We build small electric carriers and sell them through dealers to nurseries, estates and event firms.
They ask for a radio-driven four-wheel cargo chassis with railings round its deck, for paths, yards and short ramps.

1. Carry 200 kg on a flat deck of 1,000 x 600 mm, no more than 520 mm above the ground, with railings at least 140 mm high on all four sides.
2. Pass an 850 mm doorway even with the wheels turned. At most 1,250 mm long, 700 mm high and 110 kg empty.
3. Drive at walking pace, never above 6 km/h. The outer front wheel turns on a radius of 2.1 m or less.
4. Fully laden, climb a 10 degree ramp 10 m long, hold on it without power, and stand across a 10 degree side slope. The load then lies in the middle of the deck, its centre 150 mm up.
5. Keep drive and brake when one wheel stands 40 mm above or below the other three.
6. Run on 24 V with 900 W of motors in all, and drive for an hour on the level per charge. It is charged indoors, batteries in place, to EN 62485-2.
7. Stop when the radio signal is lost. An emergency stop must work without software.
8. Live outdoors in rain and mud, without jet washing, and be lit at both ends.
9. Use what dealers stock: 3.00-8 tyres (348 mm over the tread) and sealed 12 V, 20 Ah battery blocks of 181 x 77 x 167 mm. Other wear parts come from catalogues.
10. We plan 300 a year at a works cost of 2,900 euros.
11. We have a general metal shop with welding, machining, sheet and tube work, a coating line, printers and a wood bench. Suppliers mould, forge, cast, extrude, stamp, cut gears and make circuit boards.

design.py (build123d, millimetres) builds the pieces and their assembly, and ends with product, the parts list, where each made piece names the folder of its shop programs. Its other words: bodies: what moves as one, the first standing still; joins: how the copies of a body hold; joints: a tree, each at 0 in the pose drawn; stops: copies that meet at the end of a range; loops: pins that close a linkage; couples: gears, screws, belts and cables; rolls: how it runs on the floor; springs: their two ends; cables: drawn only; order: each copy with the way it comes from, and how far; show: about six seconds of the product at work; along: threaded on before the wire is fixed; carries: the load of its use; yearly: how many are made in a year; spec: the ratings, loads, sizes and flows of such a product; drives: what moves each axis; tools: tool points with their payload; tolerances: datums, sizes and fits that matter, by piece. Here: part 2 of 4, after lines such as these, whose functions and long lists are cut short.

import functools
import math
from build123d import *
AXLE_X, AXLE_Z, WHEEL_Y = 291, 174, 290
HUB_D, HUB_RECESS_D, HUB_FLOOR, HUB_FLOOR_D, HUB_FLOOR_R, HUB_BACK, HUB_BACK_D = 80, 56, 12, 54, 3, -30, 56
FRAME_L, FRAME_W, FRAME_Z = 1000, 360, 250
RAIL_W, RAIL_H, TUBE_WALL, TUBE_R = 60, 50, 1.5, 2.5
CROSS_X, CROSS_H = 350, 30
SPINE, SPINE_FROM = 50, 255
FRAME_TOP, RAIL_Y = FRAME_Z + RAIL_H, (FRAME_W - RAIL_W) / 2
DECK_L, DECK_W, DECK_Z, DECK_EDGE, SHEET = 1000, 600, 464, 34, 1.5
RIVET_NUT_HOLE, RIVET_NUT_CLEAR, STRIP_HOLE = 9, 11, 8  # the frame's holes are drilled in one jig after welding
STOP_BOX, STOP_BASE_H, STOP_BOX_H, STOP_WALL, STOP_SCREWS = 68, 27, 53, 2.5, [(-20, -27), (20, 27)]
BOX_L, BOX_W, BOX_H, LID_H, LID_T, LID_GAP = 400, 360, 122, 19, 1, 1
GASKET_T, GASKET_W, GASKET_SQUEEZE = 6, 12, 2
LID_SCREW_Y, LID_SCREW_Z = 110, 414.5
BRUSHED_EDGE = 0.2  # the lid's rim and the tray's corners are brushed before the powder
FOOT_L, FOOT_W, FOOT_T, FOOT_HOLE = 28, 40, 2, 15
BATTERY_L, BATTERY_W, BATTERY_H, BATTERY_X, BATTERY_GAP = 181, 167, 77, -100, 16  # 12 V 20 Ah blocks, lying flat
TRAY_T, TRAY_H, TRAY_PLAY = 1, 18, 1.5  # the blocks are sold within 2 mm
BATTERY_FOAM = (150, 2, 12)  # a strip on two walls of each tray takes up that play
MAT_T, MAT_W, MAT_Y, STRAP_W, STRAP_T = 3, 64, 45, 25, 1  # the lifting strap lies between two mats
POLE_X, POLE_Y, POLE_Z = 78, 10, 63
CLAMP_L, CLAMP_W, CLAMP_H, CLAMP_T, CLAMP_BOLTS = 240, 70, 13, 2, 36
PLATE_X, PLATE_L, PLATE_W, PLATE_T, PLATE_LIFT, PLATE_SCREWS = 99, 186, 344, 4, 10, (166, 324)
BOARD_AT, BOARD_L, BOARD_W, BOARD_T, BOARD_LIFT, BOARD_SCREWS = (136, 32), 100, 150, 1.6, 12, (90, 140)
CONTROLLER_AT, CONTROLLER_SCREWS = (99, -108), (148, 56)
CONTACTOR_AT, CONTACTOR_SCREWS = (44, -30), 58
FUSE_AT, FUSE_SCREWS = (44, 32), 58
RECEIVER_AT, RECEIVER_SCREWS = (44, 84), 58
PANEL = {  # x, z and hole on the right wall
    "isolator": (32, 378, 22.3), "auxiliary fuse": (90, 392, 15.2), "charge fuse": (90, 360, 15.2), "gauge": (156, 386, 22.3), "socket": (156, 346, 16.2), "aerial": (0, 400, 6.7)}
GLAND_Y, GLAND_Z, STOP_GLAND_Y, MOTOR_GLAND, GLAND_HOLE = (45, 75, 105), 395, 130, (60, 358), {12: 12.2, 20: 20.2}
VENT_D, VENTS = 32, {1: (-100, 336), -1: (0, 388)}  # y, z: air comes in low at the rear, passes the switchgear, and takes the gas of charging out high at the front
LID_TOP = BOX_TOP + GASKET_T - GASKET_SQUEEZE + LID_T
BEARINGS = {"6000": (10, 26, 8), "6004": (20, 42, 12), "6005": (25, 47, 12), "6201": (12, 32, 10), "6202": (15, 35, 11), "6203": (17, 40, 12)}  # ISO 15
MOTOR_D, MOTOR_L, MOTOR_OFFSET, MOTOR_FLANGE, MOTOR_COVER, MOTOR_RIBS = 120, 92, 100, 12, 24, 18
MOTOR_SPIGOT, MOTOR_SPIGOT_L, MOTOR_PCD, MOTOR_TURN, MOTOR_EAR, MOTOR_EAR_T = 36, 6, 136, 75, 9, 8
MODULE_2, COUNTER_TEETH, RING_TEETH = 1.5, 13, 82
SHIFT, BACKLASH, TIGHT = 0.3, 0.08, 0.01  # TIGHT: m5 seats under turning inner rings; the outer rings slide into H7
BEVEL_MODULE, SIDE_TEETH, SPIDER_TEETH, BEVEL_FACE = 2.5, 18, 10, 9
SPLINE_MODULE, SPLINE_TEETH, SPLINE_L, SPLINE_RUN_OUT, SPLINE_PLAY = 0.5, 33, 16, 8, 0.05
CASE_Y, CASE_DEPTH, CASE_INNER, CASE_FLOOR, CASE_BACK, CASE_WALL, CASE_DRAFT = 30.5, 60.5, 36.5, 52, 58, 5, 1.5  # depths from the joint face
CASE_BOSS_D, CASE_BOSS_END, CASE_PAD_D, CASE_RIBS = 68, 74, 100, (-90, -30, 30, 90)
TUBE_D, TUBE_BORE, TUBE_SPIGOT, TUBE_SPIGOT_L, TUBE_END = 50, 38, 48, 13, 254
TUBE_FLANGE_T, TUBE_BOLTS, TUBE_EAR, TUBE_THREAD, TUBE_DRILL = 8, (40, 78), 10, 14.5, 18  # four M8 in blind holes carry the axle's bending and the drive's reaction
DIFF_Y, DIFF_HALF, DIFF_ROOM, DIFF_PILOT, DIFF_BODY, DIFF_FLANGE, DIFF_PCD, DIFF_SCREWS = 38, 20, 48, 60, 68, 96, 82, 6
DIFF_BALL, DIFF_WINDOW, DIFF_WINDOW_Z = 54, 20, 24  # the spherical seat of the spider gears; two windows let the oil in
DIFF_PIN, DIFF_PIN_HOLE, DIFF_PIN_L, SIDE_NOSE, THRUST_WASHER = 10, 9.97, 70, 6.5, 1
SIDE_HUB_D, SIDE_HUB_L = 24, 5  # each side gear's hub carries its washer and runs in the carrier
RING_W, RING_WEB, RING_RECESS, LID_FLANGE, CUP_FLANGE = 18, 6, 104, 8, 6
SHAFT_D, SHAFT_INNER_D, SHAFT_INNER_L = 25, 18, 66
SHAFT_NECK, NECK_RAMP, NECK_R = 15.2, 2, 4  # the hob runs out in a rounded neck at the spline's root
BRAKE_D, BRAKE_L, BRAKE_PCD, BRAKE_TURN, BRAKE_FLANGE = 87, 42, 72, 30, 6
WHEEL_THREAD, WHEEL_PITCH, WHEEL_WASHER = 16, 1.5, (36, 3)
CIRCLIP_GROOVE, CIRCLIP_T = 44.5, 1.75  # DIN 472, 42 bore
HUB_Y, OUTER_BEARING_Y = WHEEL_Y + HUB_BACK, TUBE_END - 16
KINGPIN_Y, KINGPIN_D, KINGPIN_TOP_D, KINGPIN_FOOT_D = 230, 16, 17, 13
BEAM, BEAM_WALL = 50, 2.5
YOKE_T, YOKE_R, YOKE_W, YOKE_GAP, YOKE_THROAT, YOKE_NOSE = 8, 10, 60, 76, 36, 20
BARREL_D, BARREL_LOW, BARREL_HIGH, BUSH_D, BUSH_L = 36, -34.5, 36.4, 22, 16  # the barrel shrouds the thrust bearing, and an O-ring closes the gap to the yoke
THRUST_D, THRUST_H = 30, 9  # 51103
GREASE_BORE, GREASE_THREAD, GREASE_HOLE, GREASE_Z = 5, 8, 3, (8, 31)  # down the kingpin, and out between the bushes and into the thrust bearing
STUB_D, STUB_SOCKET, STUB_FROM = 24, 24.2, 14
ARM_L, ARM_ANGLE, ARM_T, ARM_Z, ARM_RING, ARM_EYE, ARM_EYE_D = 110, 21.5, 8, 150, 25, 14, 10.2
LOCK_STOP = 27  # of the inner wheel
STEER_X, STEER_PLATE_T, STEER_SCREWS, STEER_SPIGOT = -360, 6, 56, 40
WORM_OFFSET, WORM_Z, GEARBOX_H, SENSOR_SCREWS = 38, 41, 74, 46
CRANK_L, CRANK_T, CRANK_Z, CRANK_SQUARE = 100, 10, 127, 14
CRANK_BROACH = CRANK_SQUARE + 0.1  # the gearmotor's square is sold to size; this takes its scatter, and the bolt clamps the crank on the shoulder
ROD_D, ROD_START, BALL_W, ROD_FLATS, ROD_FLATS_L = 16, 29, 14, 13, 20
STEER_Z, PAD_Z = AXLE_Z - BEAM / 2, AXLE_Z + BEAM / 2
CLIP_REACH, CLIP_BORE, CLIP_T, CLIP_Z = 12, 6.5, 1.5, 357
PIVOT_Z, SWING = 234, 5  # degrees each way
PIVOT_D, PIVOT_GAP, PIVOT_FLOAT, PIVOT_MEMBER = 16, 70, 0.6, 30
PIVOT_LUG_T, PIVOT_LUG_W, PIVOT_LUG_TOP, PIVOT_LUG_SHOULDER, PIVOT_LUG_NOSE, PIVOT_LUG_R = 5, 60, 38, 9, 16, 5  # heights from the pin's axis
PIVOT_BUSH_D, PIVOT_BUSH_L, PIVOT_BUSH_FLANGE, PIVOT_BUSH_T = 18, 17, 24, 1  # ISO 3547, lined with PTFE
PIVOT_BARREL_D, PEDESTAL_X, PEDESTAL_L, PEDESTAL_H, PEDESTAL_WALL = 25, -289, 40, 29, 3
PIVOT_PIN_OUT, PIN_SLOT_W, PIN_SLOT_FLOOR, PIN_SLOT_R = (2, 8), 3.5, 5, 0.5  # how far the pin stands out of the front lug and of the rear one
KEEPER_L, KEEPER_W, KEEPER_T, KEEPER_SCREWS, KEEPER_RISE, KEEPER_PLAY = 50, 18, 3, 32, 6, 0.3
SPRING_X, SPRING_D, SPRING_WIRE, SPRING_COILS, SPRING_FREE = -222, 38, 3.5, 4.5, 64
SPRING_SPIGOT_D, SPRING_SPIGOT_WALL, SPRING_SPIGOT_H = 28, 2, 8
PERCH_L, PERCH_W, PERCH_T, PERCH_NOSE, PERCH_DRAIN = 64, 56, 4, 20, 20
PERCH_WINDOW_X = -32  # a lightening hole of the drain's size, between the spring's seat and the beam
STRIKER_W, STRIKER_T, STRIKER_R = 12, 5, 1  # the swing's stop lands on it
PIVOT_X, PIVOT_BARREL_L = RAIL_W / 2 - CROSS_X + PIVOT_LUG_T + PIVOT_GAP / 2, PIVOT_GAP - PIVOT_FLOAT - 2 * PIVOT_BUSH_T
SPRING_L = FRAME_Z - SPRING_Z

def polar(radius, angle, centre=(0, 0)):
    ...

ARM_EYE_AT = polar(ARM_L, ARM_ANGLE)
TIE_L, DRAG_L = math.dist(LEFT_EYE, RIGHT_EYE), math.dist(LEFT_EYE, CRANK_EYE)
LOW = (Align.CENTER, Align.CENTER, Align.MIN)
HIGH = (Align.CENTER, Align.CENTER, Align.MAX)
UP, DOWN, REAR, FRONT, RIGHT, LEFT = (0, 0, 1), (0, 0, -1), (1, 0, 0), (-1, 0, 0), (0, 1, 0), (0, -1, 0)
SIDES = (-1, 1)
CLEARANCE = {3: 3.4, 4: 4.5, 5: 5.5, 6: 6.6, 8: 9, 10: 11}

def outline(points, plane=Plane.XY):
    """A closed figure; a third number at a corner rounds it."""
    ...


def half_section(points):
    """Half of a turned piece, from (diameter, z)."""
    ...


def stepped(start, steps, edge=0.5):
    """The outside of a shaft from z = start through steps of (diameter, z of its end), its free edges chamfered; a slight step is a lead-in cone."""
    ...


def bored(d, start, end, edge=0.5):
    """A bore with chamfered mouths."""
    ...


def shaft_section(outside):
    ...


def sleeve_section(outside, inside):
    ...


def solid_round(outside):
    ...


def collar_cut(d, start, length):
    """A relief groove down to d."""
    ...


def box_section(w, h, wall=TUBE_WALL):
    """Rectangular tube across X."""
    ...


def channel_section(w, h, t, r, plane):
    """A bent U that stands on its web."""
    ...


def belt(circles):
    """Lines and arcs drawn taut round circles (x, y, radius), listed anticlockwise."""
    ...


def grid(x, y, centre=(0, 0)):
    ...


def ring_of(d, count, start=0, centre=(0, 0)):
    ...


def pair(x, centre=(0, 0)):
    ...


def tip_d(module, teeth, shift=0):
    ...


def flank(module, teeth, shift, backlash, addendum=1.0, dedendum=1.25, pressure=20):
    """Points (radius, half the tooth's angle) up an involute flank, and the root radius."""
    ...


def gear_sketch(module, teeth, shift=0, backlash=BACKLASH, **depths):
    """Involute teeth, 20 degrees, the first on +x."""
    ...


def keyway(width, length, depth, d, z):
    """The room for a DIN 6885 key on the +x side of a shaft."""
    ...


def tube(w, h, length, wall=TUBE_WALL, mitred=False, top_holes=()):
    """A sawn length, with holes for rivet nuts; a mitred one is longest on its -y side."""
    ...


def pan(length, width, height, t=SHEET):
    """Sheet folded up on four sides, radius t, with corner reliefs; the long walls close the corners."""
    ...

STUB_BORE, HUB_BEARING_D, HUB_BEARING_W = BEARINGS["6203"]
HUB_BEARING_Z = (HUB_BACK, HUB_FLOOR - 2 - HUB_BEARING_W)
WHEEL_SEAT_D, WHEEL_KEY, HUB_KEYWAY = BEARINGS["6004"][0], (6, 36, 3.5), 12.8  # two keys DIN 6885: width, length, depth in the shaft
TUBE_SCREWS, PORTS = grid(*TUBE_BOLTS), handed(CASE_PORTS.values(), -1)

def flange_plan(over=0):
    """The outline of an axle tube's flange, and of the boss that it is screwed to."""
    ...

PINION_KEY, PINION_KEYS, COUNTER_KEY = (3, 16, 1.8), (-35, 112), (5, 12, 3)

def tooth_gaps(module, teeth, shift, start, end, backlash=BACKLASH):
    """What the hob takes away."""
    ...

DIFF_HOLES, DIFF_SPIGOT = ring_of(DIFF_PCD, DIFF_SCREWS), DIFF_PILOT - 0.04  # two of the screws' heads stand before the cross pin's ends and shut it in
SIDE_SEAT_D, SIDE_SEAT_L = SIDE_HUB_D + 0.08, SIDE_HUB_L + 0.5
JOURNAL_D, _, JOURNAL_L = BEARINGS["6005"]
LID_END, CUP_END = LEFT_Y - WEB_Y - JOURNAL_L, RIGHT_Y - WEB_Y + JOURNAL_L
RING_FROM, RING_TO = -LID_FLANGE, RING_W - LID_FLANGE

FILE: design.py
RING_GEAR = stepped(RING_FROM, [(tip_d(MODULE_2, RING_TEETH, -SHIFT), RING_TO)], 0.3), [
    (RING_RECESS, RING_FROM), (RING_RECESS, 0, 1), *bored(DIFF_PILOT, 0, RING_WEB), (RING_RECESS, RING_WEB, 1), (RING_RECESS, RING_TO)]
DIFF_LID = stepped(LID_END, [(JOURNAL_D + TIGHT, LID_END + JOURNAL_L), (31, -LID_FLANGE), (DIFF_FLANGE, 0), (DIFF_SPIGOT, 2.5)]), [
    *bored(SHAFT_INNER_D, LID_END, -SIDE_SEAT_L), (SIDE_SEAT_D, -SIDE_SEAT_L), *bored(SIDE_SEAT_D, -SIDE_SEAT_L, 0)[2:], (DIFF_ROOM, 0), (DIFF_ROOM, 2.5)]
CUP_FLOOR, CUP_SEAT = 2 * DIFF_HALF, 2 * DIFF_HALF + SIDE_SEAT_L
DIFF_CUP = stepped(3, [(DIFF_SPIGOT, RING_WEB), (DIFF_FLANGE, RING_WEB + CUP_FLANGE), (DIFF_BODY, CUP_END - JOURNAL_L - 2), (31, CUP_END - JOURNAL_L), (JOURNAL_D + TIGHT, CUP_END)]), [
    *bored(DIFF_ROOM, 3, CUP_FLOOR)[:2], (DIFF_ROOM, CUP_FLOOR), *bored(SIDE_SEAT_D, CUP_FLOOR, CUP_SEAT)[:2], (SIDE_SEAT_D, CUP_SEAT), *bored(SHAFT_INNER_D, CUP_SEAT, CUP_END)]


def make_ring_gear():
    with BuildPart() as gear:
        revolve(sleeve_section(*RING_GEAR), Axis.Z)
        with Locations(*DIFF_HOLES):
            Hole(CLEARANCE[6] / 2)
        add(tooth_gaps(MODULE_2, RING_TEETH, -SHIFT, RING_FROM, RING_TO), mode=Mode.SUBTRACT)
    return gear.part


def make_differential_lid():
    with BuildPart() as lid:
        revolve(sleeve_section(*DIFF_LID), Axis.Z)
        with Locations(*DIFF_HOLES):
            Hole(3)
    return lid.part


def make_differential_cup():
    with BuildPart() as cup:
        revolve(sleeve_section(*DIFF_CUP), Axis.Z)
        with BuildSketch(Plane.XZ):
            with Locations((0, DIFF_HALF)):
                Circle(DIFF_BALL / 2)
                Rectangle(DIFF_BALL, 1.5 * DIFF_HALF, align=(Align.MIN, Align.CENTER), mode=Mode.INTERSECT)
        revolve(axis=Axis.Z, mode=Mode.SUBTRACT)
        with Locations(Location((0, 0, DIFF_WINDOW_Z), (90, 0, 0))):
            Hole(DIFF_WINDOW / 2)
        with Locations(*DIFF_HOLES):
            Hole(CLEARANCE[6] / 2)
        with Locations(Location((0, 0, DIFF_HALF), (0, 90, 0))):
            Hole(DIFF_PIN_HOLE / 2)
    return cup.part


BEVEL_CONE = BEVEL_MODULE * math.hypot(SIDE_TEETH, SPIDER_TEETH) / 2


def bevel_teeth(teeth, mate, start):
    """Straight stub teeth about z, their apex at the origin, and the root cone's (diameter, z) at toe and heel."""
    cone = math.atan2(teeth, mate)
    virtual, toe, heel = teeth / math.cos(cone), 1 - BEVEL_FACE / BEVEL_CONE, 1 - 0.7 / BEVEL_CONE
    points, root = flank(BEVEL_MODULE, virtual, 0, 0.2, 0.8, 1, 22.5)
    pitch, out, across = BEVEL_MODULE * virtual / 2, Vector(math.sin(cone), 0, math.cos(cone)), Vector(math.cos(cone), 0, -math.sin(cone))
    side = [polar(r, half, (-pitch, 0)) for r, half in points]
    side.insert(0, (root - pitch - 0.8, side[0][1]))
    section = lambda k: outline([(k * u, k * v) for u, v in side] + [(k * u, -k * v) for u, v in side[::-1]], Plane(out * BEVEL_CONE * k, x_dir=across, z_dir=out))
    with BuildPart() as tooth:
        loft([section(toe), section(heel)], ruled=True)
    foot = out * BEVEL_CONE + across * (root - pitch)
    return [tooth.part.rotate(Axis.Z, start + 360 * k / teeth) for k in range(teeth)], [(2 * k * foot.X, k * foot.Z) for k in (toe - 0.02, 1)]


def make_side_gear():
    teeth, (toe, heel) = bevel_teeth(SIDE_TEETH, SPIDER_TEETH, 180 / SIDE_TEETH)
    back, end = DIFF_HALF - THRUST_WASHER - 0.1, DIFF_HALF + SIDE_HUB_L
    with BuildPart() as gear:
        revolve(shaft_section([(24, SIDE_NOSE), (24, toe[1]), toe, heel, (heel[0] - 4, back), (SIDE_HUB_D, back), (SIDE_HUB_D, end - 0.5), (SIDE_HUB_D - 1, end)]), Axis.Z)
        add(teeth)
        extrude(gear_sketch(SPLINE_MODULE, SPLINE_TEETH, 0, 0, addendum=1.1, dedendum=1.05), 2 * DIFF_HALF, dir=UP, mode=Mode.SUBTRACT)
    return gear.part


def make_spider_gear():
    teeth, (toe, heel) = bevel_teeth(SPIDER_TEETH, SIDE_TEETH, 0)
    with BuildPart() as gear:
        revolve(shaft_section([toe, (1.2 * heel[0], 1.2 * heel[1])]), Axis.Z)
        Sphere(DIFF_BALL / 2 - THRUST_WASHER - 0.1, mode=Mode.INTERSECT)
        add(teeth)
        Hole(DIFF_PIN / 2 + 0.03)
    return gear.part


def make_spider_washer():
    """Dished about the origin, between a spider gear's back and the cup."""
    with BuildPart() as dish:
        with BuildSketch(Plane.XZ):
            Circle(DIFF_BALL / 2 - 0.02)
            Circle(DIFF_BALL / 2 - THRUST_WASHER, mode=Mode.SUBTRACT)
            with Locations((DIFF_PIN / 2 + 0.1, 0)):
                Rectangle(5.4, DIFF_BALL, align=(Align.MIN, Align.MIN), mode=Mode.INTERSECT)
        revolve(axis=Axis.Z)
    return dish.part


# ---------------------------------------------------------------- Axle tubes and half shafts: z runs outward
def tube_length(side):
    return TUBE_END - side * CASE_Y - CASE_BOSS_END


def axle_tube_outline(side):
    end, (_, seat, width) = tube_length(side), BEARINGS["6004"]
    floor = end - TUBE_END + OUTER_BEARING_Y
    outside = [(TUBE_SPIGOT - 1.5, -TUBE_SPIGOT_L), (TUBE_SPIGOT - 0.03, 1.5 - TUBE_SPIGOT_L), (TUBE_SPIGOT - 0.03, 0), (TUBE_D, 0), (TUBE_D, end)]
    return outside, [(TUBE_BORE, -TUBE_SPIGOT_L), (TUBE_BORE, floor), (seat, floor), (seat, end - 0.5), (seat + 1, end)], floor + width


def axle_tube(side):
    outside, inside, groove = axle_tube_outline(side)
    with BuildPart() as arm:
        revolve(sleeve_section(outside, inside), Axis.Z)
        with Locations((0, 0, groove)):
            Cylinder(CIRCLIP_GROOVE / 2, CIRCLIP_T + 0.1, align=LOW, mode=Mode.SUBTRACT)
    return arm.part


def make_left_axle_tube():
    return axle_tube(-1)


def make_right_axle_tube():
    return axle_tube(1)


def tube_flange(stock=0):
    """With stock on the side that is faced after welding."""
    with BuildPart() as flange:
        extrude(Pos(0, 0, -stock) * flange_plan(), TUBE_FLANGE_T + stock, dir=UP)
        Hole(TUBE_D / 2 + 0.15)
        with Locations(*TUBE_SCREWS):
            Hole(CLEARANCE[8] / 2)
    return flange.part


def make_tube_flange():
    return tube_flange()


SPLINE_D, NECK_END = tip_d(SPLINE_MODULE, SPLINE_TEETH), SPLINE_L + SPLINE_RUN_OUT + NECK_RAMP
NECK = [(SPLINE_D + 1, SPLINE_L - 1.5 * NECK_RAMP), (SHAFT_NECK, SPLINE_L, NECK_R), (SHAFT_NECK, NECK_END - NECK_RAMP, NECK_R), (SPLINE_D + 1, NECK_END + 0.5 * NECK_RAMP)]
NUT_RELIEF, RELIEF_L, WHEEL_END, WHEEL_KEY_Z = 13.6, 3, 36, (HUB_BACK + HUB_FLOOR) / 2 - 1


def shaft_z(side, y):
    """Where a half shaft is so far from the middle of the cart."""
    return y - side * DIFF_Y - SIDE_NOSE


def half_shaft_outline(side):
    plane = shaft_z(side, WHEEL_Y)
    return stepped(0, [(SPLINE_D, SPLINE_L + NECK_RAMP), (SHAFT_INNER_D - 0.05, SHAFT_INNER_L), (SHAFT_D, shaft_z(side, OUTER_BEARING_Y)),
                       (WHEEL_SEAT_D + TIGHT, shaft_z(side, OUTER_BEARING_Y) + 13), (WHEEL_SEAT_D - 0.02, plane + HUB_FLOOR - 2), (WHEEL_THREAD, plane + WHEEL_END)])


def half_shaft(side):
    slot = keyway(*WHEEL_KEY, WHEEL_SEAT_D, shaft_z(side, WHEEL_Y) + WHEEL_KEY_Z)
    with BuildPart() as shaft:
        revolve(shaft_section(half_shaft_outline(side)), Axis.Z)
        revolve(half_section(NECK), Axis.Z, mode=Mode.SUBTRACT)
        revolve(collar_cut(NUT_RELIEF, shaft_z(side, WHEEL_Y) + HUB_FLOOR - 2, RELIEF_L), Axis.Z, mode=Mode.SUBTRACT)
        add(tooth_gaps(SPLINE_MODULE, SPLINE_TEETH, 0, 0, SPLINE_L, SPLINE_PLAY), mode=Mode.SUBTRACT)
        with PolarLocations(0, 2):
            add(slot, mode=Mode.SUBTRACT)
    return shaft.part


def make_left_half_shaft():
    return half_shaft(-1)


def make_right_half_shaft():
    return half_shaft(1)


REAR_SPACER_L = HUB_Y - OUTER_BEARING_Y - BEARINGS["6004"][2]
REAR_SPACER = stepped(0, [(26, 5.5), (40, REAR_SPACER_L)]), bored(WHEEL_SEAT_D + 0.2, 0, REAR_SPACER_L)  # its collar spreads the nut's force over the aluminium hub
SPACERS = {  # bore, outside, length
    "hub": (STUB_BORE + 0.2, 23, HUB_BEARING_Z[1] - HUB_BACK - HUB_BEARING_W),
    "nut": (STUB_BORE + 0.2, 23, 3), "link": (10.2, 18, ARM_Z - ARM_T / 2 - CRANK_Z)}


def sleeve(bore, d, length, edge=0.5):
    with BuildPart() as ring:
        revolve(sleeve_section(stepped(0, [(d, length)], edge), bored(bore, 0, length, edge)), Axis.Z)
    return ring.part


def make_rear_spacer():
    with BuildPart() as spacer:
        revolve(sleeve_section(*REAR_SPACER), Axis.Z)
    return spacer.part


def make_hub_spacer():
    return sleeve(*SPACERS["hub"])


def make_nut_spacer():
    return sleeve(*SPACERS["nut"])


def make_link_spacer():
    return sleeve(*SPACERS["link"])


# ---------------------------------------------------------------- Front axle
BEAM_L = 2 * (KINGPIN_Y - YOKE_THROAT - YOKE_T)
STEER_HOLES = grid(STEER_SCREWS, STEER_SCREWS)


def make_front_beam():
    return tube(BEAM, BEAM, BEAM_L, BEAM_WALL)


def make_steering_plate():
    """The gearmotor's shaft is at the origin; the rear edge lies under the beam."""
    back = -AXLE_X - STEER_X + BEAM / 2 - 8
    with BuildPart() as plate:
        extrude(outline([(-44, -44, 10), (back, -60, 5), (back, 60, 5), (-44, 44, 10)]), STEER_PLATE_T, dir=UP)
        Hole(STEER_SPIGOT / 2 + 0.2)
        with Locations(*STEER_HOLES):
            Hole(CLEARANCE[6] / 2)
    return plate.part


def make_yoke():
    """The kingpin is on z, the web toward -x."""
    back, high = -YOKE_THROAT - YOKE_T, YOKE_GAP + 2 * YOKE_T
    taper = back + YOKE_T + YOKE_R + 2
    with BuildPart() as yoke:
        extrude(channel_section(high, YOKE_NOSE - back, YOKE_T, YOKE_R, Plane((back, 0, 0), x_dir=UP, z_dir=RIGHT)), YOKE_W / 2, both=True)
        with BuildSketch():
            with BuildLine():
                nose = [polar(YOKE_NOSE, s * 60) for s in SIDES]
                Polyline(nose[1], (taper, YOKE_W / 2), (back, YOKE_W / 2), (back, -YOKE_W / 2), (taper, -YOKE_W / 2), nose[0])
                RadiusArc(*nose, -YOKE_NOSE)
            make_face()
        extrude(amount=high, both=True, mode=Mode.INTERSECT)
        Cylinder(KINGPIN_TOP_D / 2, high, align=LOW, mode=Mode.SUBTRACT)
        Cylinder(KINGPIN_FOOT_D / 2, high, align=HIGH, mode=Mode.SUBTRACT)
    return yoke.part


THRUST_Z, YOKE_TOP = YOKE_GAP / 2 - THRUST_H, YOKE_GAP / 2 + YOKE_T
KINGPIN_SEATS = [(KINGPIN_FOOT_D - 0.03, -YOKE_GAP / 2), (KINGPIN_D - 0.03, YOKE_GAP / 2 - 4), (KINGPIN_TOP_D - 0.02, YOKE_TOP + 0.3)]
KINGPIN_THREAD, KINGPIN_THREAD_TO, KINGPIN_RELIEF, KINGPIN_HEAD, KINGPIN_FLATS, KINGPIN_FLATS_Z = 12, 2 - YOKE_TOP, 9.4, 26, 22, YOKE_TOP + 2
KINGPIN_TOP, GREASE_FLOOR = YOKE_TOP + 6, GREASE_Z[0] - 2 * GREASE_HOLE
KINGPIN = stepped(-63, [(KINGPIN_THREAD, KINGPIN_THREAD_TO), *KINGPIN_SEATS, (KINGPIN_HEAD, KINGPIN_TOP)])
BARREL = stepped(BARREL_LOW, [(BARREL_D, BARREL_HIGH)]), [*bored(BUSH_D, BARREL_LOW, THRUST_Z), (THRUST_D + 0.2, THRUST_Z), (THRUST_D + 0.2, BARREL_HIGH)]
STUB_PLANE = WHEEL_Y - KINGPIN_Y
STUB_SEAT_TO = STUB_PLANE + HUB_FLOOR - 0.5
STUB_AXLE = stepped(STUB_FROM, [(STUB_D, STUB_PLANE + HUB_BACK), (STUB_BORE - TIGHT, STUB_SEAT_TO), (WHEEL_THREAD, STUB_PLANE + WHEEL_END + 1)])


def make_kingpin():
    with BuildPart() as pin:
        revolve(shaft_section(KINGPIN), Axis.Z)
        revolve(collar_cut(KINGPIN_RELIEF, KINGPIN_THREAD_TO - RELIEF_L, RELIEF_L), Axis.Z, mode=Mode.SUBTRACT)
        with Locations(*[(x, y, KINGPIN_FLATS_Z) for x, y in pair(KINGPIN_FLATS + 10)]):  # spanner flats
            Box(10, 30, 10, align=LOW, mode=Mode.SUBTRACT)
        with Locations((0, 0, KINGPIN_TOP)):
            CounterBoreHole(GREASE_BORE / 2, 3, GREASE_THREAD, KINGPIN_TOP - GREASE_FLOOR)
        with Locations(*[Location((0, 0, z), (90, 0, 0)) for z in GREASE_Z]):
            Cylinder(GREASE_HOLE / 2, KINGPIN_D, align=HIGH, mode=Mode.SUBTRACT)
    return pin.part


def make_knuckle_barrel():
    with BuildPart() as barrel:
        revolve(sleeve_section(*BARREL), Axis.Z)
        with BuildSketch(Plane.YZ.offset(STUB_FROM)):  # socket for the stub axle
            Circle(STUB_SOCKET / 2)
        extrude(amount=BARREL_D, mode=Mode.SUBTRACT)
    return barrel.part


def make_stub_axle():
    with BuildPart() as stub:
        revolve(shaft_section(STUB_AXLE), Axis.Z)
        revolve(collar_cut(NUT_RELIEF, STUB_SEAT_TO, RELIEF_L), Axis.Z, mode=Mode.SUBTRACT)
    return stub.part


ARM_NECK = YOKE_THROAT * math.cos(math.radians(LOCK_STOP)) - YOKE_W / 2 * math.sin(math.radians(LOCK_STOP))  # this edge meets the yoke as the steering stop


def make_steering_arm():
    """+y is toward the middle of the cart."""
    eye = lambda angle: polar(ARM_EYE, angle, ARM_EYE_AT)
    shoulder = (math.sqrt(ARM_RING**2 - ARM_NECK**2), ARM_NECK)
    with BuildPart() as arm:
        with BuildSketch():
            with BuildLine():
                Polyline(eye(125), (56, ARM_NECK), shoulder)
                ThreePointArc(shoulder, (-ARM_RING, 0), polar(ARM_RING, -75))
                Polyline(polar(ARM_RING, -75), (60, -8), eye(-55))
                ThreePointArc(eye(-55), eye(35), eye(125))
            make_face()
            Circle(BARREL_D / 2 + 0.15, mode=Mode.SUBTRACT)
            with Locations(ARM_EYE_AT):
                Circle(ARM_EYE_D / 2, mode=Mode.SUBTRACT)
        extrude(amount=ARM_T / 2, both=True)
    return arm.part


def crank_blank():
    with BuildPart() as blank:
        extrude(belt([(0, 0, 20), (CRANK_L, 0, ARM_EYE)]), CRANK_T, dir=UP)
    return blank.part


def make_crank():
    with BuildPart() as crank:
        add(crank_blank())
        Box(CRANK_BROACH, CRANK_BROACH, 3 * CRANK_T, mode=Mode.SUBTRACT)
        with Locations((CRANK_L, 0)):
            Hole(5)
    return crank.part


ROD_THREAD, ROD_DRILL = 24, 30


def link(centres):
    """A rod between two M10 rod ends; the thread at +z is left-handed, so that a spanner on the flats sets its length."""
    half = centres / 2 - ROD_START
    point = ROD_DRILL + 4.25 / math.tan(math.radians(70))
    bore = lambda s: [(10, s * half), (10, s * (half - ROD_THREAD)), (8.5, s * (half - ROD_THREAD)), (8.5, s * (half - ROD_DRILL)), (0, s * (half - point))]
    with BuildPart() as rod:
        revolve(half_section([*bore(-1)[::-1], *stepped(-half, [(ROD_D, half)]), *bore(1)]), Axis.Z)
        with Locations(*pair(ROD_FLATS + ROD_D)):
            Box(ROD_D, ROD_D, ROD_FLATS_L, mode=Mode.SUBTRACT)
    return rod.part


def make_tie_rod():
    return link(TIE_L)


def make_drag_link():
    return link(DRAG_L)


# ---------------------------------------------------------------- Front suspension: on the pivot, z runs to the rear and y up
KEEPER_HOLES, KEEPER_Z = pair(KEEPER_SCREWS, (0, KEEPER_RISE)), PIVOT_GAP / 2 + PIVOT_LUG_T
PIVOT_PIN_D, PIN_SLOT_Z = PIVOT_D - 0.03, KEEPER_Z + KEEPER_T / 2
PIVOT_PIN = stepped(-KEEPER_Z - PIVOT_PIN_OUT[0], [(PIVOT_PIN_D, KEEPER_Z + PIVOT_PIN_OUT[1])], 1)
PIVOT_BARREL = stepped(-PIVOT_BARREL_L / 2, [(PIVOT_BARREL_D, PIVOT_BARREL_L / 2)], 0.3), bored(PIVOT_BUSH_D, -PIVOT_BARREL_L / 2, PIVOT_BARREL_L / 2, PIVOT_BUSH_T)
SWING_STOP_H = PIVOT_Z - PAD_Z + (FRAME_Z - STRIKER_T - PIVOT_Z) / math.cos(math.radians(SWING)) - RAIL_Y * math.tan(math.radians(SWING))


def make_pivot_member():
    return tube(PIVOT_MEMBER, CROSS_H, FRAME_W - 2 * RAIL_W)


def pivot_lug(screws=()):
    x, r = PIVOT_LUG_W / 2 - PIVOT_LUG_R, PIVOT_LUG_R
    with BuildPart() as lug:
        extrude(belt([(0, 0, PIVOT_LUG_NOSE), (x, PIVOT_LUG_SHOULDER, r), (x, PIVOT_LUG_TOP - r, r), (-x, PIVOT_LUG_TOP - r, r), (-x, PIVOT_LUG_SHOULDER, r)]), PIVOT_LUG_T, dir=UP)
        Hole(PIVOT_D / 2)
        for point in screws:
            with Locations(point):
                Hole(3)
    return lug.part


def make_front_pivot_lug():
    return pivot_lug()


def make_rear_pivot_lug():
    return pivot_lug(KEEPER_HOLES)


def make_pivot_pin():
    with BuildPart() as pin:
        revolve(shaft_section(PIVOT_PIN), Axis.Z)
        with BuildSketch(Plane.YZ):  # slot for the keeper
            with Locations((PIN_SLOT_FLOOR, PIN_SLOT_Z)):
                RectangleRounded(PIVOT_D, PIN_SLOT_W, PIN_SLOT_R, align=(Align.MIN, Align.CENTER))
        extrude(amount=PIVOT_D, both=True, mode=Mode.SUBTRACT)
    return pin.part


def make_pin_keeper():
    """It sits in the pin's slot, and keeps the pin from turning and from creeping out."""
    with BuildPart() as keeper:
        with BuildSketch():
            with Locations((0, KEEPER_RISE)):
                RectangleRounded(KEEPER_L, KEEPER_W, 4)
            with Locations((0, PIN_SLOT_FLOOR + KEEPER_PLAY)):
                Rectangle(PIVOT_D + 2, KEEPER_W, align=(Align.CENTER, Align.MAX), mode=Mode.SUBTRACT)
            with Locations(*KEEPER_HOLES):
                Circle(CLEARANCE[6] / 2, mode=Mode.SUBTRACT)
        extrude(amount=KEEPER_T)
    return keeper.part


def make_pivot_barrel():
    with BuildPart() as barrel:
        revolve(sleeve_section(*PIVOT_BARREL), Axis.Z)
    return barrel.part

def make_pivot_pedestal():
    """It stands on the beam along x, and takes the whole twist when one front wheel meets a kerb."""
    with BuildPart() as pedestal:
        extrude(box_section(PEDESTAL_L, PIVOT_BARREL_D, PEDESTAL_WALL), PEDESTAL_H)
        with Locations(Location((PIVOT_Z - PAD_Z, 0, 0), (90, 0, 0))):  # saddle for the barrel
            Cylinder(PIVOT_BARREL_D / 2, 2 * PEDESTAL_L, mode=Mode.SUBTRACT)
    return pedestal.part


def make_spring_perch():
    """The spring stands on the origin. The leg at -x is the swing's stop: its outer slope meets the striker plate flat."""
    t, half, root = PERCH_T, PERCH_W / 2, BEAM / 2 - AXLE_X - SPRING_X
    eaves = SWING_STOP_H - half * math.tan(math.radians(SWING))
    with BuildPart() as perch:
        extrude(outline([(PERCH_NOSE, 0), (PERCH_NOSE, t), (t - PERCH_L, t, t), (t - PERCH_L, SWING_STOP_H), (-PERCH_L, SWING_STOP_H), (-PERCH_L, 0, 2 * t)], Plane.XZ), half, both=True)
        extrude(outline([(-half, 0), (half, 0), (half, eaves, 1), (0, SWING_STOP_H), (-half, eaves, 1)], Plane.YZ), PERCH_L, both=True, mode=Mode.INTERSECT)
        with BuildSketch():
            with BuildLine():
                nose = [polar(PERCH_NOSE, s * 80) for s in SIDES]
                Polyline(nose[1], (root, half), (-PERCH_L, half), (-PERCH_L, -half), (root, -half), nose[0])
                RadiusArc(*nose, -PERCH_NOSE)
            make_face()
            with Locations((0, 0), (PERCH_WINDOW_X, 0)):
                Circle(PERCH_DRAIN / 2, mode=Mode.SUBTRACT)
        extrude(amount=SWING_STOP_H, mode=Mode.INTERSECT)
    return perch.part


def make_striker_plate():
    """It lies across the side rail and is welded into both its corners, so that the swing's stop bears on the rail's side walls."""
    with BuildPart() as striker:
        with BuildSketch():
            RectangleRounded(STRIKER_W, RAIL_W, STRIKER_R)
        extrude(amount=STRIKER_T)
    return striker.part


def plain_ring(d, wall, height):
    with BuildPart() as ring:
        Cylinder(d / 2, height, align=LOW)
        Hole(d / 2 - wall)
    return ring.part


def make_spring_spigot():
    return plain_ring(SPRING_SPIGOT_D, SPRING_SPIGOT_WALL, SPRING_SPIGOT_H)


def make_axle_spring():
    return plain_ring(SPRING_D, SPRING_WIRE, SPRING_L)


# ---------------------------------------------------------------- Electrics box
PLATE_HOLES, CLAMP_HOLES = grid(*PLATE_SCREWS), pair(CLAMP_BOLTS)
BOARD_HOLES = grid(*BOARD_SCREWS) + pair(BOARD_SCREWS[0])
BOARD_POSTS = [(BOARD_AT[0] + x, BOARD_AT[1] + y) for x, y in BOARD_HOLES]
DEVICE_HOLES = grid(*CONTROLLER_SCREWS, CONTROLLER_AT) + pair(CONTACTOR_SCREWS, CONTACTOR_AT) + pair(FUSE_SCREWS, FUSE_AT) + pair(RECEIVER_SCREWS, RECEIVER_AT)
GASKET_OUTSIDE, GASKET_WINDOW, MAT_OUTSIDE = (BOX_L + LID_GAP, BOX_W + LID_GAP, 2), (BOX_L - 2 * GASKET_W, BOX_W - 2 * GASKET_W, 6), (BATTERY_L - 3, MAT_W, 5)
STANDOFF_D, CLINCH_D = {3: 4.2, 5: 7.1}, {5: 6.4, 6: 8.7}


def make_box_tub():
    with BuildPart() as tub:
        add(pan(BOX_L, BOX_W, BOX_H))
        with Locations(*grid(*PLATE_SCREWS, (PLATE_X, 0))):
            Hole(STANDOFF_D[5] / 2, 2 * SHEET)
        with Locations(*pair(CLAMP_BOLTS, (BATTERY_X, 0))):
            Hole(CLINCH_D[6] / 2, 2 * SHEET)
        with BuildSketch(Plane.YZ):
            with Locations(*[(y, GLAND_Z - FRAME_TOP) for y in GLAND_Y]):
                Circle(GLAND_HOLE[12] / 2)
            with Locations(*pair(2 * LID_SCREW_Y, (0, LID_SCREW_Z - FRAME_TOP))):
                Circle(CLINCH_D[5] / 2)
        extrude(amount=BOX_L, both=True, mode=Mode.SUBTRACT)
        with BuildSketch(Plane.YZ):
            with Locations((MOTOR_GLAND[0], MOTOR_GLAND[1] - FRAME_TOP)):
                Circle(GLAND_HOLE[20] / 2)
            with Locations((STOP_GLAND_Y, GLAND_Z - FRAME_TOP)):
                Circle(GLAND_HOLE[12] / 2)
        extrude(amount=BOX_L, mode=Mode.SUBTRACT)
        for side, (y, z) in VENTS.items():
            with BuildSketch(Plane.YZ):
                with Locations((y, z - FRAME_TOP)):
                    Circle(VENT_D / 2 + 0.15)
            extrude(amount=side * BOX_L, mode=Mode.SUBTRACT)
        with BuildSketch(Plane.XZ):
            for x, z, d in PANEL.values():
                with Locations((x, z - FRAME_TOP)):
                    Circle(d / 2)
        extrude(amount=-BOX_W, mode=Mode.SUBTRACT)
    return tub.part


def folded_lid():
    with BuildPart() as lid:
        add(pan(BOX_L + 2 * (LID_T + LID_GAP), BOX_W + 2 * (LID_T + LID_GAP), LID_H, LID_T))
        with BuildSketch(Plane.YZ):
            with Locations(*pair(2 * LID_SCREW_Y, (0, LID_TOP - LID_SCREW_Z))):
                Circle((CLEARANCE[5] + LID_GAP) / 2)
        extrude(amount=BOX_L, both=True, mode=Mode.SUBTRACT)
    return lid.part


def make_box_lid():
    with BuildPart() as lid:
        add(folded_lid())
        chamfer(lid.edges().group_by(Axis.Z)[-1], BRUSHED_EDGE)
    return lid.part


def make_lid_gasket():
    with BuildPart() as gasket:
        with BuildSketch():
            RectangleRounded(*GASKET_OUTSIDE)
            RectangleRounded(*GASKET_WINDOW, mode=Mode.SUBTRACT)
        extrude(amount=GASKET_T)
    return gasket.part


def make_box_foot():
    t = FOOT_T
    with BuildPart() as foot:
        extrude(outline([(0, FOOT_L), (0, 0, 2 * t), (FOOT_L, 0), (FOOT_L, t), (t, t, t), (t, FOOT_L)], Plane.XZ), FOOT_W / 2, both=True)
        with Locations((FOOT_HOLE, 0)):
            Hole(RIVET_NUT_CLEAR / 2)
    return foot.part


def make_battery_tray():
    return pan(BATTERY_L + 2 * (TRAY_PLAY + TRAY_T), BATTERY_W + 2 * (TRAY_PLAY + TRAY_T), TRAY_H, TRAY_T)


def make_battery_mat():
    with BuildPart() as mat:
        with BuildSketch():
            RectangleRounded(*MAT_OUTSIDE)
        extrude(amount=MAT_T)
    return mat.part


def make_battery_clamp():
    with BuildPart() as clamp:
        extrude(channel_section(CLAMP_W, CLAMP_H, CLAMP_T, CLAMP_T, Plane.XZ), CLAMP_L / 2, both=True)
        with Locations(*CLAMP_HOLES):
            Hole(CLEARANCE[6] / 2)
    return clamp.part


def on_plate(points):
    return [(x - PLATE_X, y) for x, y in points]


def make_electrics_plate():
    with BuildPart() as plate:
        with BuildSketch():
            RectangleRounded(PLATE_L, PLATE_W, 6)
        extrude(amount=PLATE_T)
        with Locations(*PLATE_HOLES):
            Hole(CLEARANCE[5] / 2)
        with Locations(*on_plate(DEVICE_HOLES)):
            Hole(2)
        with Locations(*on_plate(BOARD_POSTS)):
            Hole(STANDOFF_D[3] / 2)
    return plate.part


def make_control_board():
    with BuildPart() as board:
        with BuildSketch():
            RectangleRounded(BOARD_L, BOARD_W, 3)
            with Locations(*BOARD_HOLES):
                Circle(1.6, mode=Mode.SUBTRACT)
        extrude(amount=BOARD_T)
    return board.part


# ---------------------------------------------------------------- Bought drives
def make_motor_flange():
    """The drive motor's face is z = 0, its body above."""
    with BuildPart() as flange:
        revolve(sleeve_section(stepped(-MOTOR_SPIGOT_L, [(MOTOR_SPIGOT - 0.04, 0), (MOTOR_D, MOTOR_FLANGE)]), bored(20.1, -MOTOR_SPIGOT_L, MOTOR_FLANGE)), Axis.Z)
        revolve(collar_cut(MOTOR_SPIGOT - 3.2, -4.5, 2.7), Axis.Z, mode=Mode.SUBTRACT)  # for the O-ring
        with BuildSketch():
            with PolarLocations(0, 3, MOTOR_TURN):
                add(belt([(MOTOR_D / 2 - 12, 0, MOTOR_EAR + 5), (MOTOR_PCD / 2, 0, MOTOR_EAR)]))
        extrude(amount=MOTOR_EAR_T, dir=UP)
        with PolarLocations(MOTOR_PCD / 2, 3, MOTOR_TURN):
            Hole(CLEARANCE[6] / 2)
    return flange.part


MOTOR_CAN, MOTOR_BOX, MOTOR_LEADS = MOTOR_L - MOTOR_COVER, 66, ((-20, 30), (1, 54))  # leads: x, z on the terminal box


def make_motor_stator():
    with BuildPart() as stator:
        with Locations((0, 0, MOTOR_FLANGE)):
            Cylinder(MOTOR_D / 2 - 1, MOTOR_CAN - MOTOR_FLANGE, align=LOW)
        with Locations((-12, MOTOR_BOX - 10, 41)):  # terminal box
            Box(44, 20, 44)
        Hole(36)
    return stator.part


def make_motor_cover():
    with BuildPart() as cover:
        revolve(half_section([(20.1, MOTOR_CAN), (MOTOR_D, MOTOR_CAN), (MOTOR_D, MOTOR_L - 2, 3), (MOTOR_D - 9, MOTOR_L - 2), (MOTOR_D - 11, MOTOR_L - 4), (46, MOTOR_L - 4),
                              (44, MOTOR_L, 2), (0, MOTOR_L), (0, MOTOR_L - 10), (20.1, MOTOR_L - 10)]), Axis.Z)
        with BuildPart(mode=Mode.PRIVATE) as rib:
            extrude(outline([(20, MOTOR_L - 5), (52, MOTOR_L - 5), (52, MOTOR_L - 3.8), (20, MOTOR_L - 0.5)], Plane.XZ), 1, both=True)
        with PolarLocations(0, MOTOR_RIBS):
            add(rib.part)
    return cover.part


def make_motor_rotor():
    with BuildPart() as rotor:
        revolve(shaft_section(stepped(-MOTOR_SPIGOT_L, [(20, MOTOR_FLANGE + 0.2), (71, MOTOR_CAN - 0.2), (20, MOTOR_L - 11)])), Axis.Z)
        with Locations((0, 0, -MOTOR_SPIGOT_L)):  # keyed hollow shaft
            Cylinder(5, 30, align=LOW, mode=Mode.SUBTRACT)
            Box(6.4, PINION_KEY[0], 30, align=(Align.MIN, Align.CENTER, Align.MIN), mode=Mode.SUBTRACT)
    return rotor.part


BRAKE_DISC, BRAKE_PLATE, BRAKE_AIR = 6, 5, 0.3
BRAKE_COIL = BRAKE_FLANGE + BRAKE_DISC + BRAKE_PLATE + 0.2


def make_brake_body():
    """Friction flange, spacer sleeves, armature plate and coil; it bolts on at z = 0."""
    with BuildPart() as brake:
        for start, end, d in ((0, BRAKE_FLANGE, BRAKE_D), (BRAKE_COIL - BRAKE_PLATE - 0.2, BRAKE_COIL - 0.2, BRAKE_D - 1), (BRAKE_COIL, BRAKE_L, BRAKE_D)):
            revolve(shaft_section(stepped(start, [(d, end)])), Axis.Z)
        with Locations(*ring_of(BRAKE_PCD, 3, BRAKE_TURN)):
            Cylinder(4, BRAKE_COIL + 1, align=LOW)
            Hole(2.15)
        Hole(12.5)
    return brake.part


def make_brake_disc():
    with BuildPart() as disc:
        revolve(sleeve_section(stepped(BRAKE_FLANGE + BRAKE_AIR, [(58, BRAKE_FLANGE + BRAKE_DISC - BRAKE_AIR), (24, BRAKE_FLANGE + 18)]), bored(10, BRAKE_FLANGE + BRAKE_AIR, BRAKE_FLANGE + 18)), Axis.Z)
        Box(6.4, PINION_KEY[0], BRAKE_L, align=(Align.MIN, Align.CENTER, Align.MIN), mode=Mode.SUBTRACT)
    return disc.part


def make_brake_cover():
    """A rubber band that closes the gap round disc and armature."""
    return sleeve(BRAKE_D, BRAKE_D + 4, BRAKE_COIL + 1)


def make_brake_cap():
    """It closes the bore over the shaft's end."""
    with BuildPart() as cap:
        revolve(half_section([(22, -6), (25, -6), (25, 0), (29, 0), (29, 2, 1), (0, 2), (0, 0), (22, 0)]), Axis.Z)
    return cap.part


def make_brake_lever():
    with BuildPart() as lever:
        with BuildSketch(Plane.XY.offset(BRAKE_L)):
            SlotCenterToCenter(48, 16)
        extrude(amount=3)
        with Locations((-24, 0, BRAKE_L + 3)):
            Cylinder(6, 12, align=LOW)
    return lever.part


WORM_PLANE = Plane((-WORM_OFFSET, 0, WORM_Z), x_dir=REAR, z_dir=RIGHT)
STEER_MOTOR_D, STEER_MOTOR_Y, STEER_SHAFT_D = 76, (70, 150, 164), 22
CRANK_SEAT = CRANK_Z + CRANK_T - STEER_Z


def make_steering_gearbox():
    """Worm housing, planetary stage and end cap; it stands on z = 0, round its output shaft."""
    with BuildPart() as housing:
        with BuildSketch():
            RectangleRounded(76, 76, 10)
        extrude(amount=12)
        revolve(shaft_section([(STEER_SPIGOT, -4), (STEER_SPIGOT, 6), (64, 6), (64, 16), (80, 20), (80, 66, 4), (58, 66), (58, GEARBOX_H)]), Axis.Z)
        with Locations(WORM_PLANE):
            add(solid_round(stepped(-48, [(72, -36), (54, 40), (70, STEER_MOTOR_Y[0])], 1.5)))
        Hole(STEER_SHAFT_D / 2 + 0.03)
        with Locations((0, 0, WORM_Z)):
            Cylinder(28, 20.2, mode=Mode.SUBTRACT)
        with Locations(*STEER_HOLES):
            Cylinder(3, 11, align=LOW, mode=Mode.SUBTRACT)
        with Locations(*[(*p, GEARBOX_H) for p in pair(SENSOR_SCREWS)]):
            Cylinder(2, 9, align=HIGH, mode=Mode.SUBTRACT)
    return housing.part


def make_steering_motor():
    start, can, end = STEER_MOTOR_Y
    with BuildPart() as motor:
        with Locations(WORM_PLANE):
            add(solid_round(stepped(start, [(STEER_MOTOR_D, can), (STEER_MOTOR_D - 2, end - 4), (30, end)], 1)))
        with Locations((-WORM_OFFSET, GLAND_Y[2], WORM_Z + STEER_MOTOR_D / 2)):
            Cylinder(7, 10)
    return motor.part


def make_steering_output():
    with BuildPart() as shaft:
        revolve(shaft_section(stepped(CRANK_SEAT, [(STEER_SHAFT_D, WORM_Z - 10), (55, WORM_Z + 10), (STEER_SHAFT_D, GEARBOX_H - 0.5), (10, GEARBOX_H + 6)])), Axis.Z)
        with BuildSketch(Plane.XY.offset(CRANK_SEAT)):
            Rectangle(CRANK_SQUARE - 0.04, CRANK_SQUARE - 0.04)
            Circle(9, mode=Mode.INTERSECT)
        extrude(amount=0.5 - CRANK_T)
        with Locations((0, 0, CRANK_SEAT - CRANK_T)):
            Cylinder(4, 22, align=LOW, mode=Mode.SUBTRACT)
    return shaft.part


def make_angle_sensor():
    """It reads the magnet in the tip of the output shaft."""
    with BuildPart() as sensor:
        with BuildSketch():
            SlotCenterToCenter(SENSOR_SCREWS, 12)
        extrude(amount=4)
        revolve(shaft_section(stepped(0, [(36, 18)], 1)), Axis.Z)
        Cylinder(6, 7.5, align=LOW, mode=Mode.SUBTRACT)
        with Locations(*pair(SENSOR_SCREWS)):
            Hole(CLEARANCE[4] / 2)
    return sensor.part


# ---------------------------------------------------------------- Bought electrics
def make_battery():
    """Its poles are at the end y = 0."""
    with BuildPart() as block:
        Box(BATTERY_L, BATTERY_W, BATTERY_H, align=(Align.CENTER, Align.MIN, Align.MIN))
        fillet(block.edges().filter_by(Axis.Y), 3)
        with Locations(*[(x, POLE_Y, POLE_Z - 6) for x, _ in pair(2 * POLE_X)]):
            Box(26, 24, BATTERY_H, align=LOW, mode=Mode.SUBTRACT)
            Cylinder(6, 6, align=LOW)
    return block.part


def make_battery_foam():
    """Its glued side is y = 0."""
    with BuildPart() as foam:
        Box(*BATTERY_FOAM, align=(Align.CENTER, Align.MAX, Align.MIN))
    return foam.part


def make_battery_strap():
    """It runs under the block and up both sides; its two finger loops lie on top, beside the clamp."""
    t = STRAP_T
    with BuildPart() as strap:
        with BuildSketch(Plane.XZ):
            with Locations((0, BATTERY_H / 2)):
                RectangleRounded(BATTERY_L + 2 * t, BATTERY_H + 2 * t, 3 + t)
                RectangleRounded(BATTERY_L, BATTERY_H, 3, mode=Mode.SUBTRACT)
            with Locations((0, BATTERY_H)):
                Rectangle(CLAMP_W + 20, 4 * t, mode=Mode.SUBTRACT)
            with Locations(*pair(CLAMP_W + 46, (0, BATTERY_H + 4.5))):
                SlotOverall(38, 9)
                SlotOverall(38 - 2 * t, 9 - 2 * t, mode=Mode.SUBTRACT)
        extrude(amount=STRAP_W / 2, both=True)
    return strap.part


def footed(length, width, height, screws, studs=(), stud_h=6):
    """A housing on a 3 mm foot with two or four screw holes, and terminal studs on its top."""
    reach = [2 * max(abs(p[k]) for p in screws) + 12 for k in (0, 1)]
    with BuildPart() as unit:
        with BuildSketch():
            RectangleRounded(reach[0], max(reach[1], width), 3)
            with Locations(*screws):
                Circle(CLEARANCE[4] / 2, mode=Mode.SUBTRACT)
        extrude(amount=3)
        with BuildSketch():
            RectangleRounded(length, width, 3)
        extrude(amount=height)
        chamfer(unit.edges().group_by(Axis.Z)[-1], 1.5)
        for x, y in studs:
            with Locations((x, y, height)):
                Cylinder(5, stud_h, align=LOW)
    return unit.part


CONTROLLER_H, CONTACTOR_H, FUSE_H, RECEIVER_H, STUD_H, CONTACTOR_STUDS = 38, 52, 20, 15, 6, 24
CONTROLLER_STUDS, CONTROLLER_PLUGS = [(-54, 23), (-29, 23)], {"motor": (15, 20), "hall": (40, 28), "bus": (58, 28)}


def make_drive_controller():
    with BuildPart() as controller:
        add(footed(136, 80, CONTROLLER_H, grid(*CONTROLLER_SCREWS), CONTROLLER_STUDS))
        with Locations((0, -17, CONTROLLER_H)):  # cooling fins
            with GridLocations(10, 0, 13, 1):
                Box(2, 40, 10, align=LOW)
        for name, (x, y) in CONTROLLER_PLUGS.items():
            with Locations((x, y, CONTROLLER_H)):
                Box(*((30, 24, 13) if name == "motor" else (14, 8, STUD_H)), align=LOW)
    return controller.part


def make_contactor():
    return footed(46, 44, CONTACTOR_H, pair(CONTACTOR_SCREWS), pair(CONTACTOR_STUDS))


def make_precharge_resistor():
    """It lies on the contactor's top, z = 0, with a lug on each stud."""
    with BuildPart() as resistor:
        with Locations((0, -14, 0)):
            Box(48, 10, 10, align=LOW)
        for x, y in pair(CONTACTOR_STUDS):
            extrude(belt([(x, y, 7.5), (x, -12, 2)]), 1, dir=UP)
        with Locations(*pair(CONTACTOR_STUDS)):
            Hole(5)
    return resistor.part


def make_fuse_holder():
    return footed(46, 24, FUSE_H, pair(FUSE_SCREWS), pair(30))


def make_receiver():
    return footed(46, 32, RECEIVER_H, pair(RECEIVER_SCREWS))


def stop_shell(height):
    """Half of the stop box, open at the top."""
    with BuildPart() as shell:
        with BuildSketch():
            RectangleRounded(STOP_BOX, STOP_BOX, 5)
        extrude(amount=height)
        with BuildSketch(Plane.XY.offset(STOP_WALL)):
            RectangleRounded(STOP_BOX - 2 * STOP_WALL, STOP_BOX - 2 * STOP_WALL, 5 - STOP_WALL)
        extrude(amount=height, mode=Mode.SUBTRACT)
    return shell.part


def make_stop_box():
    with BuildPart() as base:
        add(stop_shell(STOP_BASE_H))
        with Locations(*STOP_SCREWS):
            Hole(CLEARANCE[4] / 2)
        with Locations(Location((0, STOP_BOX / 2, STOP_BASE_H / 2), (-90, 0, 0))):
            Hole(GLAND_HOLE[12] / 2, 2 * STOP_WALL)
    return base.part


def make_stop_box_lid():
    """Its face is z = 0."""
    with BuildPart() as lid:
        add(stop_shell(STOP_BOX_H - STOP_BASE_H))
        fillet(lid.edges().group_by(Axis.Z)[0], 2)
        Hole(11.15)
        with Locations(*grid(STOP_BOX - 13, STOP_BOX - 13)):  # its four sunk screws
            Cylinder(3, 1.5, align=LOW, mode=Mode.SUBTRACT)
    return lid.part


def make_stop_button():
    """Panel devices seat on the outer face of their wall, z = 0."""
    return solid_round(stepped(-22, [(18, -13), (22, 0), (29.5, 11), (20, 20)]))


def make_stop_head():
    with BuildPart() as head:
        revolve(shaft_section([(26, 20), (40, 26), (40, 37, 4), (10, 39)]), Axis.Z)
    return head.part


def make_stop_contacts():
    with BuildPart() as block:
        with Locations((0, 0, -13)):
            Box(30, 40, 34, align=HIGH)
            Cylinder(9, 9, align=HIGH, mode=Mode.SUBTRACT)
    return block.part


ISOLATOR_BACK, ISOLATOR_STUDS, PANEL_FUSE_BACK, PANEL_FUSE_TABS = 56, 22, 42, 8


def make_panel_fuse():
    """Its cap unscrews from outside, with the fuse."""
    with BuildPart() as holder:
        revolve(shaft_section(stepped(8 - PANEL_FUSE_BACK, [(13.5, -12), (15, 0), (20, 4), (17, 16)])), Axis.Z)
        with Locations(*[(*p, -PANEL_FUSE_BACK) for p in pair(PANEL_FUSE_TABS)]):
            Box(0.8, 6.3, 8, align=LOW)
    return holder.part


def make_isolator():
    with BuildPart() as switch:
        revolve(shaft_section(stepped(12 - ISOLATOR_BACK, [(44, -SHEET), (22, 14)])), Axis.Z)
        with Locations(*[(*p, -ISOLATOR_BACK) for p in pair(ISOLATOR_STUDS)]):
            Cylinder(4, 12, align=LOW)
        with Locations((0, 0, 14)):
            Cylinder(6, 14, align=HIGH, mode=Mode.SUBTRACT)
    return switch.part


def make_isolator_key():
    with BuildPart() as key:
        Cylinder(6, 24, align=LOW)
        with BuildSketch(Plane.XZ):
            with Locations((0, 28)):
                RectangleRounded(44, 16, 5)
        extrude(amount=3.5, both=True)
    return key.part


def make_battery_gauge():
    return solid_round(stepped(-30, [(19, -14), (22, 0), (29, 8)]))


def make_charge_socket():
    """Three sunk sockets, so that nothing live can be touched."""
    with BuildPart() as socket:
        revolve(sleeve_section(stepped(-9, [(16, -2.5 - SHEET), (19, -SHEET), (16, 10)]), [(0, -9), (0, 8), (12.5, 8), (12.5, 10)]), Axis.Z)
        with Locations(*[(*p, 8) for p in ring_of(7.6, 3, 90)]):
            Hole(1.1, 8)
    return socket.part


def make_aerial_socket():
    """SMA bulkhead."""
    return solid_round(stepped(-10, [(9, -SHEET), (6.35, 7)]))


def make_aerial():
    with BuildPart() as whip:
        revolve(half_section([(6.35, 0), (11, 0), (11, 14), (7, 50, 3), (0, 50), (0, 8), (6.35, 8)]), Axis.Z)
    return whip.part


GLANDS = {12: (15, 21, 6.5), 20: (25, 27, 11.5)}  # thread: spanner, height, bore


def gland(d):
    flats, height, bore = GLANDS[d]
    with BuildPart() as body:
        revolve(sleeve_section([(d, -8), (d, 0), (flats - 2, 0), (flats - 2, height, (flats - 2 - bore) / 3)], [(bore, -8), (bore, height)]), Axis.Z)
        for start, length in ((0, 5), (8, height / 3)):
            with BuildSketch(Plane.XY.offset(start)):
                RegularPolygon(flats / 2, 6, major_radius=False)
                Circle(bore / 2, mode=Mode.SUBTRACT)
            extrude(amount=length)
    return body.part


def make_vent():
    """Its hood opens toward +x, which points down: 26 x 12 free, where EN 62485-2 asks 2.7 cm2 for these cells."""
    bore = VENT_D - 6  # the splash gauze in it is left out
    with BuildPart() as vent:
        revolve(half_section([(bore, -8), (VENT_D, -8), (VENT_D, 0), (VENT_D + 6, 0), (VENT_D + 6, 16, 2), (0, 16), (0, 14), (bore, 14)]), Axis.Z)
        with Locations((0, 0, 2)):
            Box(VENT_D, bore, 12, align=(Align.MIN, Align.CENTER, Align.MIN), mode=Mode.SUBTRACT)
    return vent.part


def make_breather():
    """The membrane lies under its cap."""
    with BuildPart() as vent:
        revolve(half_section([(7, -8), (12, -8), (12, 0), (17, 0), (17, 6, 1.5), (0, 6), (0, 4), (7, 4)]), Axis.Z)
        with Locations((0, 0, 3)):
            Box(20, 4, 1.5, mode=Mode.SUBTRACT)
    return vent.part


def make_tube_plug():
    """It closes the inner end of a spine."""
    bore = SPINE - 2 * TUBE_WALL + 0.08  # its ribs, which fold over in the tube, are drawn as one face
    with BuildPart() as plug:
        with BuildSketch():
            RectangleRounded(SPINE, SPINE, TUBE_R)
        extrude(amount=3, taper=10)
        with BuildSketch():
            RectangleRounded(bore, bore, TUBE_R)
            RectangleRounded(bore - 5, bore - 5, 1, mode=Mode.SUBTRACT)
        extrude(amount=-14)
    return plug.part


def make_cable_clip():
    centre = (CLIP_REACH, CLIP_BORE / 2 + CLIP_T)
    with BuildPart() as clip:
        with BuildSketch(Plane.XZ):
            with Locations(centre):
                Circle(CLIP_BORE / 2 + CLIP_T)
            with Locations((-8, 0)):
                Rectangle(CLIP_REACH + 8, 2 * CLIP_T, align=(Align.MIN, Align.MIN))
            with Locations(centre):
                Circle(CLIP_BORE / 2, mode=Mode.SUBTRACT)
        extrude(amount=8, both=True)
        Hole(RIVET_NUT_CLEAR / 2)
    return clip.part


# ---------------------------------------------------------------- Standard parts
HEXAGON = {6: (10, 4, 5.2, 7), 8: (13, 5.3, 6.8, 9.2), 10: (16, 6.4, 8.4, 11.4), 12: (18, 7.5, 10.8, 14.4), 16: (24, 10, 14.8, 19.6)}  # flats, head, nut, lock nut


def screw(d, length, head, socket=0):
    """The head bears on z = 0, the shank points down."""
    with BuildPart() as piece:
        revolve(shaft_section([(0.8 * d, -length), (d, 0.1 * d - length), (d, 0), *head]), Axis.Z)
        if socket:
            with BuildSketch(Plane.XY.offset(head[-1][1])):
                RegularPolygon(socket / 2, 6, major_radius=False)
            extrude(amount=-0.55 * max(head[-1][1], d / 2), mode=Mode.SUBTRACT)
    return piece.part


def cap_screw(d, length):
    head = {3: 5.5, 4: 7, 6: 10, 8: 13, 10: 16}[d]
    return screw(d, length, [(head, 0), (head, 0.9 * d), (head - 0.2 * d, d)], 0.8 * d)


def button_screw(d, length, flange=0):
    head, high = {4: 7.6, 5: 9.5, 6: 10.5, 10: 17.5}[d], 0.55 * d
    rim = [(flange, 0), (flange, 1.2), (head, 1.2)] if flange else [(head, 0), (head, 0.15 * high)]
    return screw(d, length, [*rim, (0.85 * head, 0.6 * high), (0.62 * head, 0.9 * high), (0.45 * head + 1, high)], 0.6 * d)


def hexagon(flats, height, bore=0):
    with BuildPart() as piece:
        with BuildSketch():
            RegularPolygon(flats / 2, 6, major_radius=False)
        extrude(amount=height)
        revolve(shaft_section([(0.96 * flats, 0), (1.2 * flats, 0.07 * flats), (1.2 * flats, height - 0.07 * flats), (0.96 * flats, height)]), Axis.Z, mode=Mode.INTERSECT)
        if bore:
            Hole(bore / 2)
    return piece.part


def hex_bolt(d, length):
    with BuildPart() as bolt:
        add([hexagon(*HEXAGON[d][:2]), screw(d, length, [(d, 1)])])
    return bolt.part


def lock_nut(d):
    flats, _, metal, high = HEXAGON[d]
    with BuildPart() as nut:
        add(hexagon(flats, metal))
        revolve(shaft_section([(0.92 * flats, 1), (0.92 * flats, high - 1), (0.8 * flats, high)]), Axis.Z)
        Hole(d / 2)
    return nut.part


def washer(bore, d, t):
    return sleeve(bore, d, t, 0.1)


def make_rivet_nut():
    with BuildPart() as nut:
        revolve(half_section([(8.2, -13.9), (RIVET_NUT_HOLE, -13.5), (RIVET_NUT_HOLE, 0), (9.9, 0), (9.9, 0.6), (6.2, 0.6), (6.2, -7.4), (6, -7.4), (6, -13.9)]), Axis.Z)
    return nut.part


def clinch_nut(d):
    body, high = {5: (8.7, 2), 6: (11, 4)}[d]
    with BuildPart() as nut:
        revolve(half_section([(d, -0.9), (CLINCH_D[d], -0.9), (CLINCH_D[d], 0), (body, 0), (body, high), (d, high)]), Axis.Z)
    return nut.part


def standoff(d, length):
    return sleeve(d, STANDOFF_D[d], length, 0.05)


def dowel(d, length):
    return solid_round(stepped(0, [(d, length)], 0.6))


def bearing(name):
    """Inner ring, and outer ring with balls and shields."""
    bore, d, width = BEARINGS[name]
    race = bore + 0.32 * (d - bore)
    return sleeve(bore, race, width, 0.3), sleeve(race + 0.2, d, width, 0.3)


def key(width, length, _):
    """DIN 6885 A, on the floor of its keyway at x = 0."""
    with BuildPart() as bar:
        with BuildSketch(Plane.YZ):
            SlotOverall(length, width, rotation=90)
        extrude(amount=width)
    return bar.part
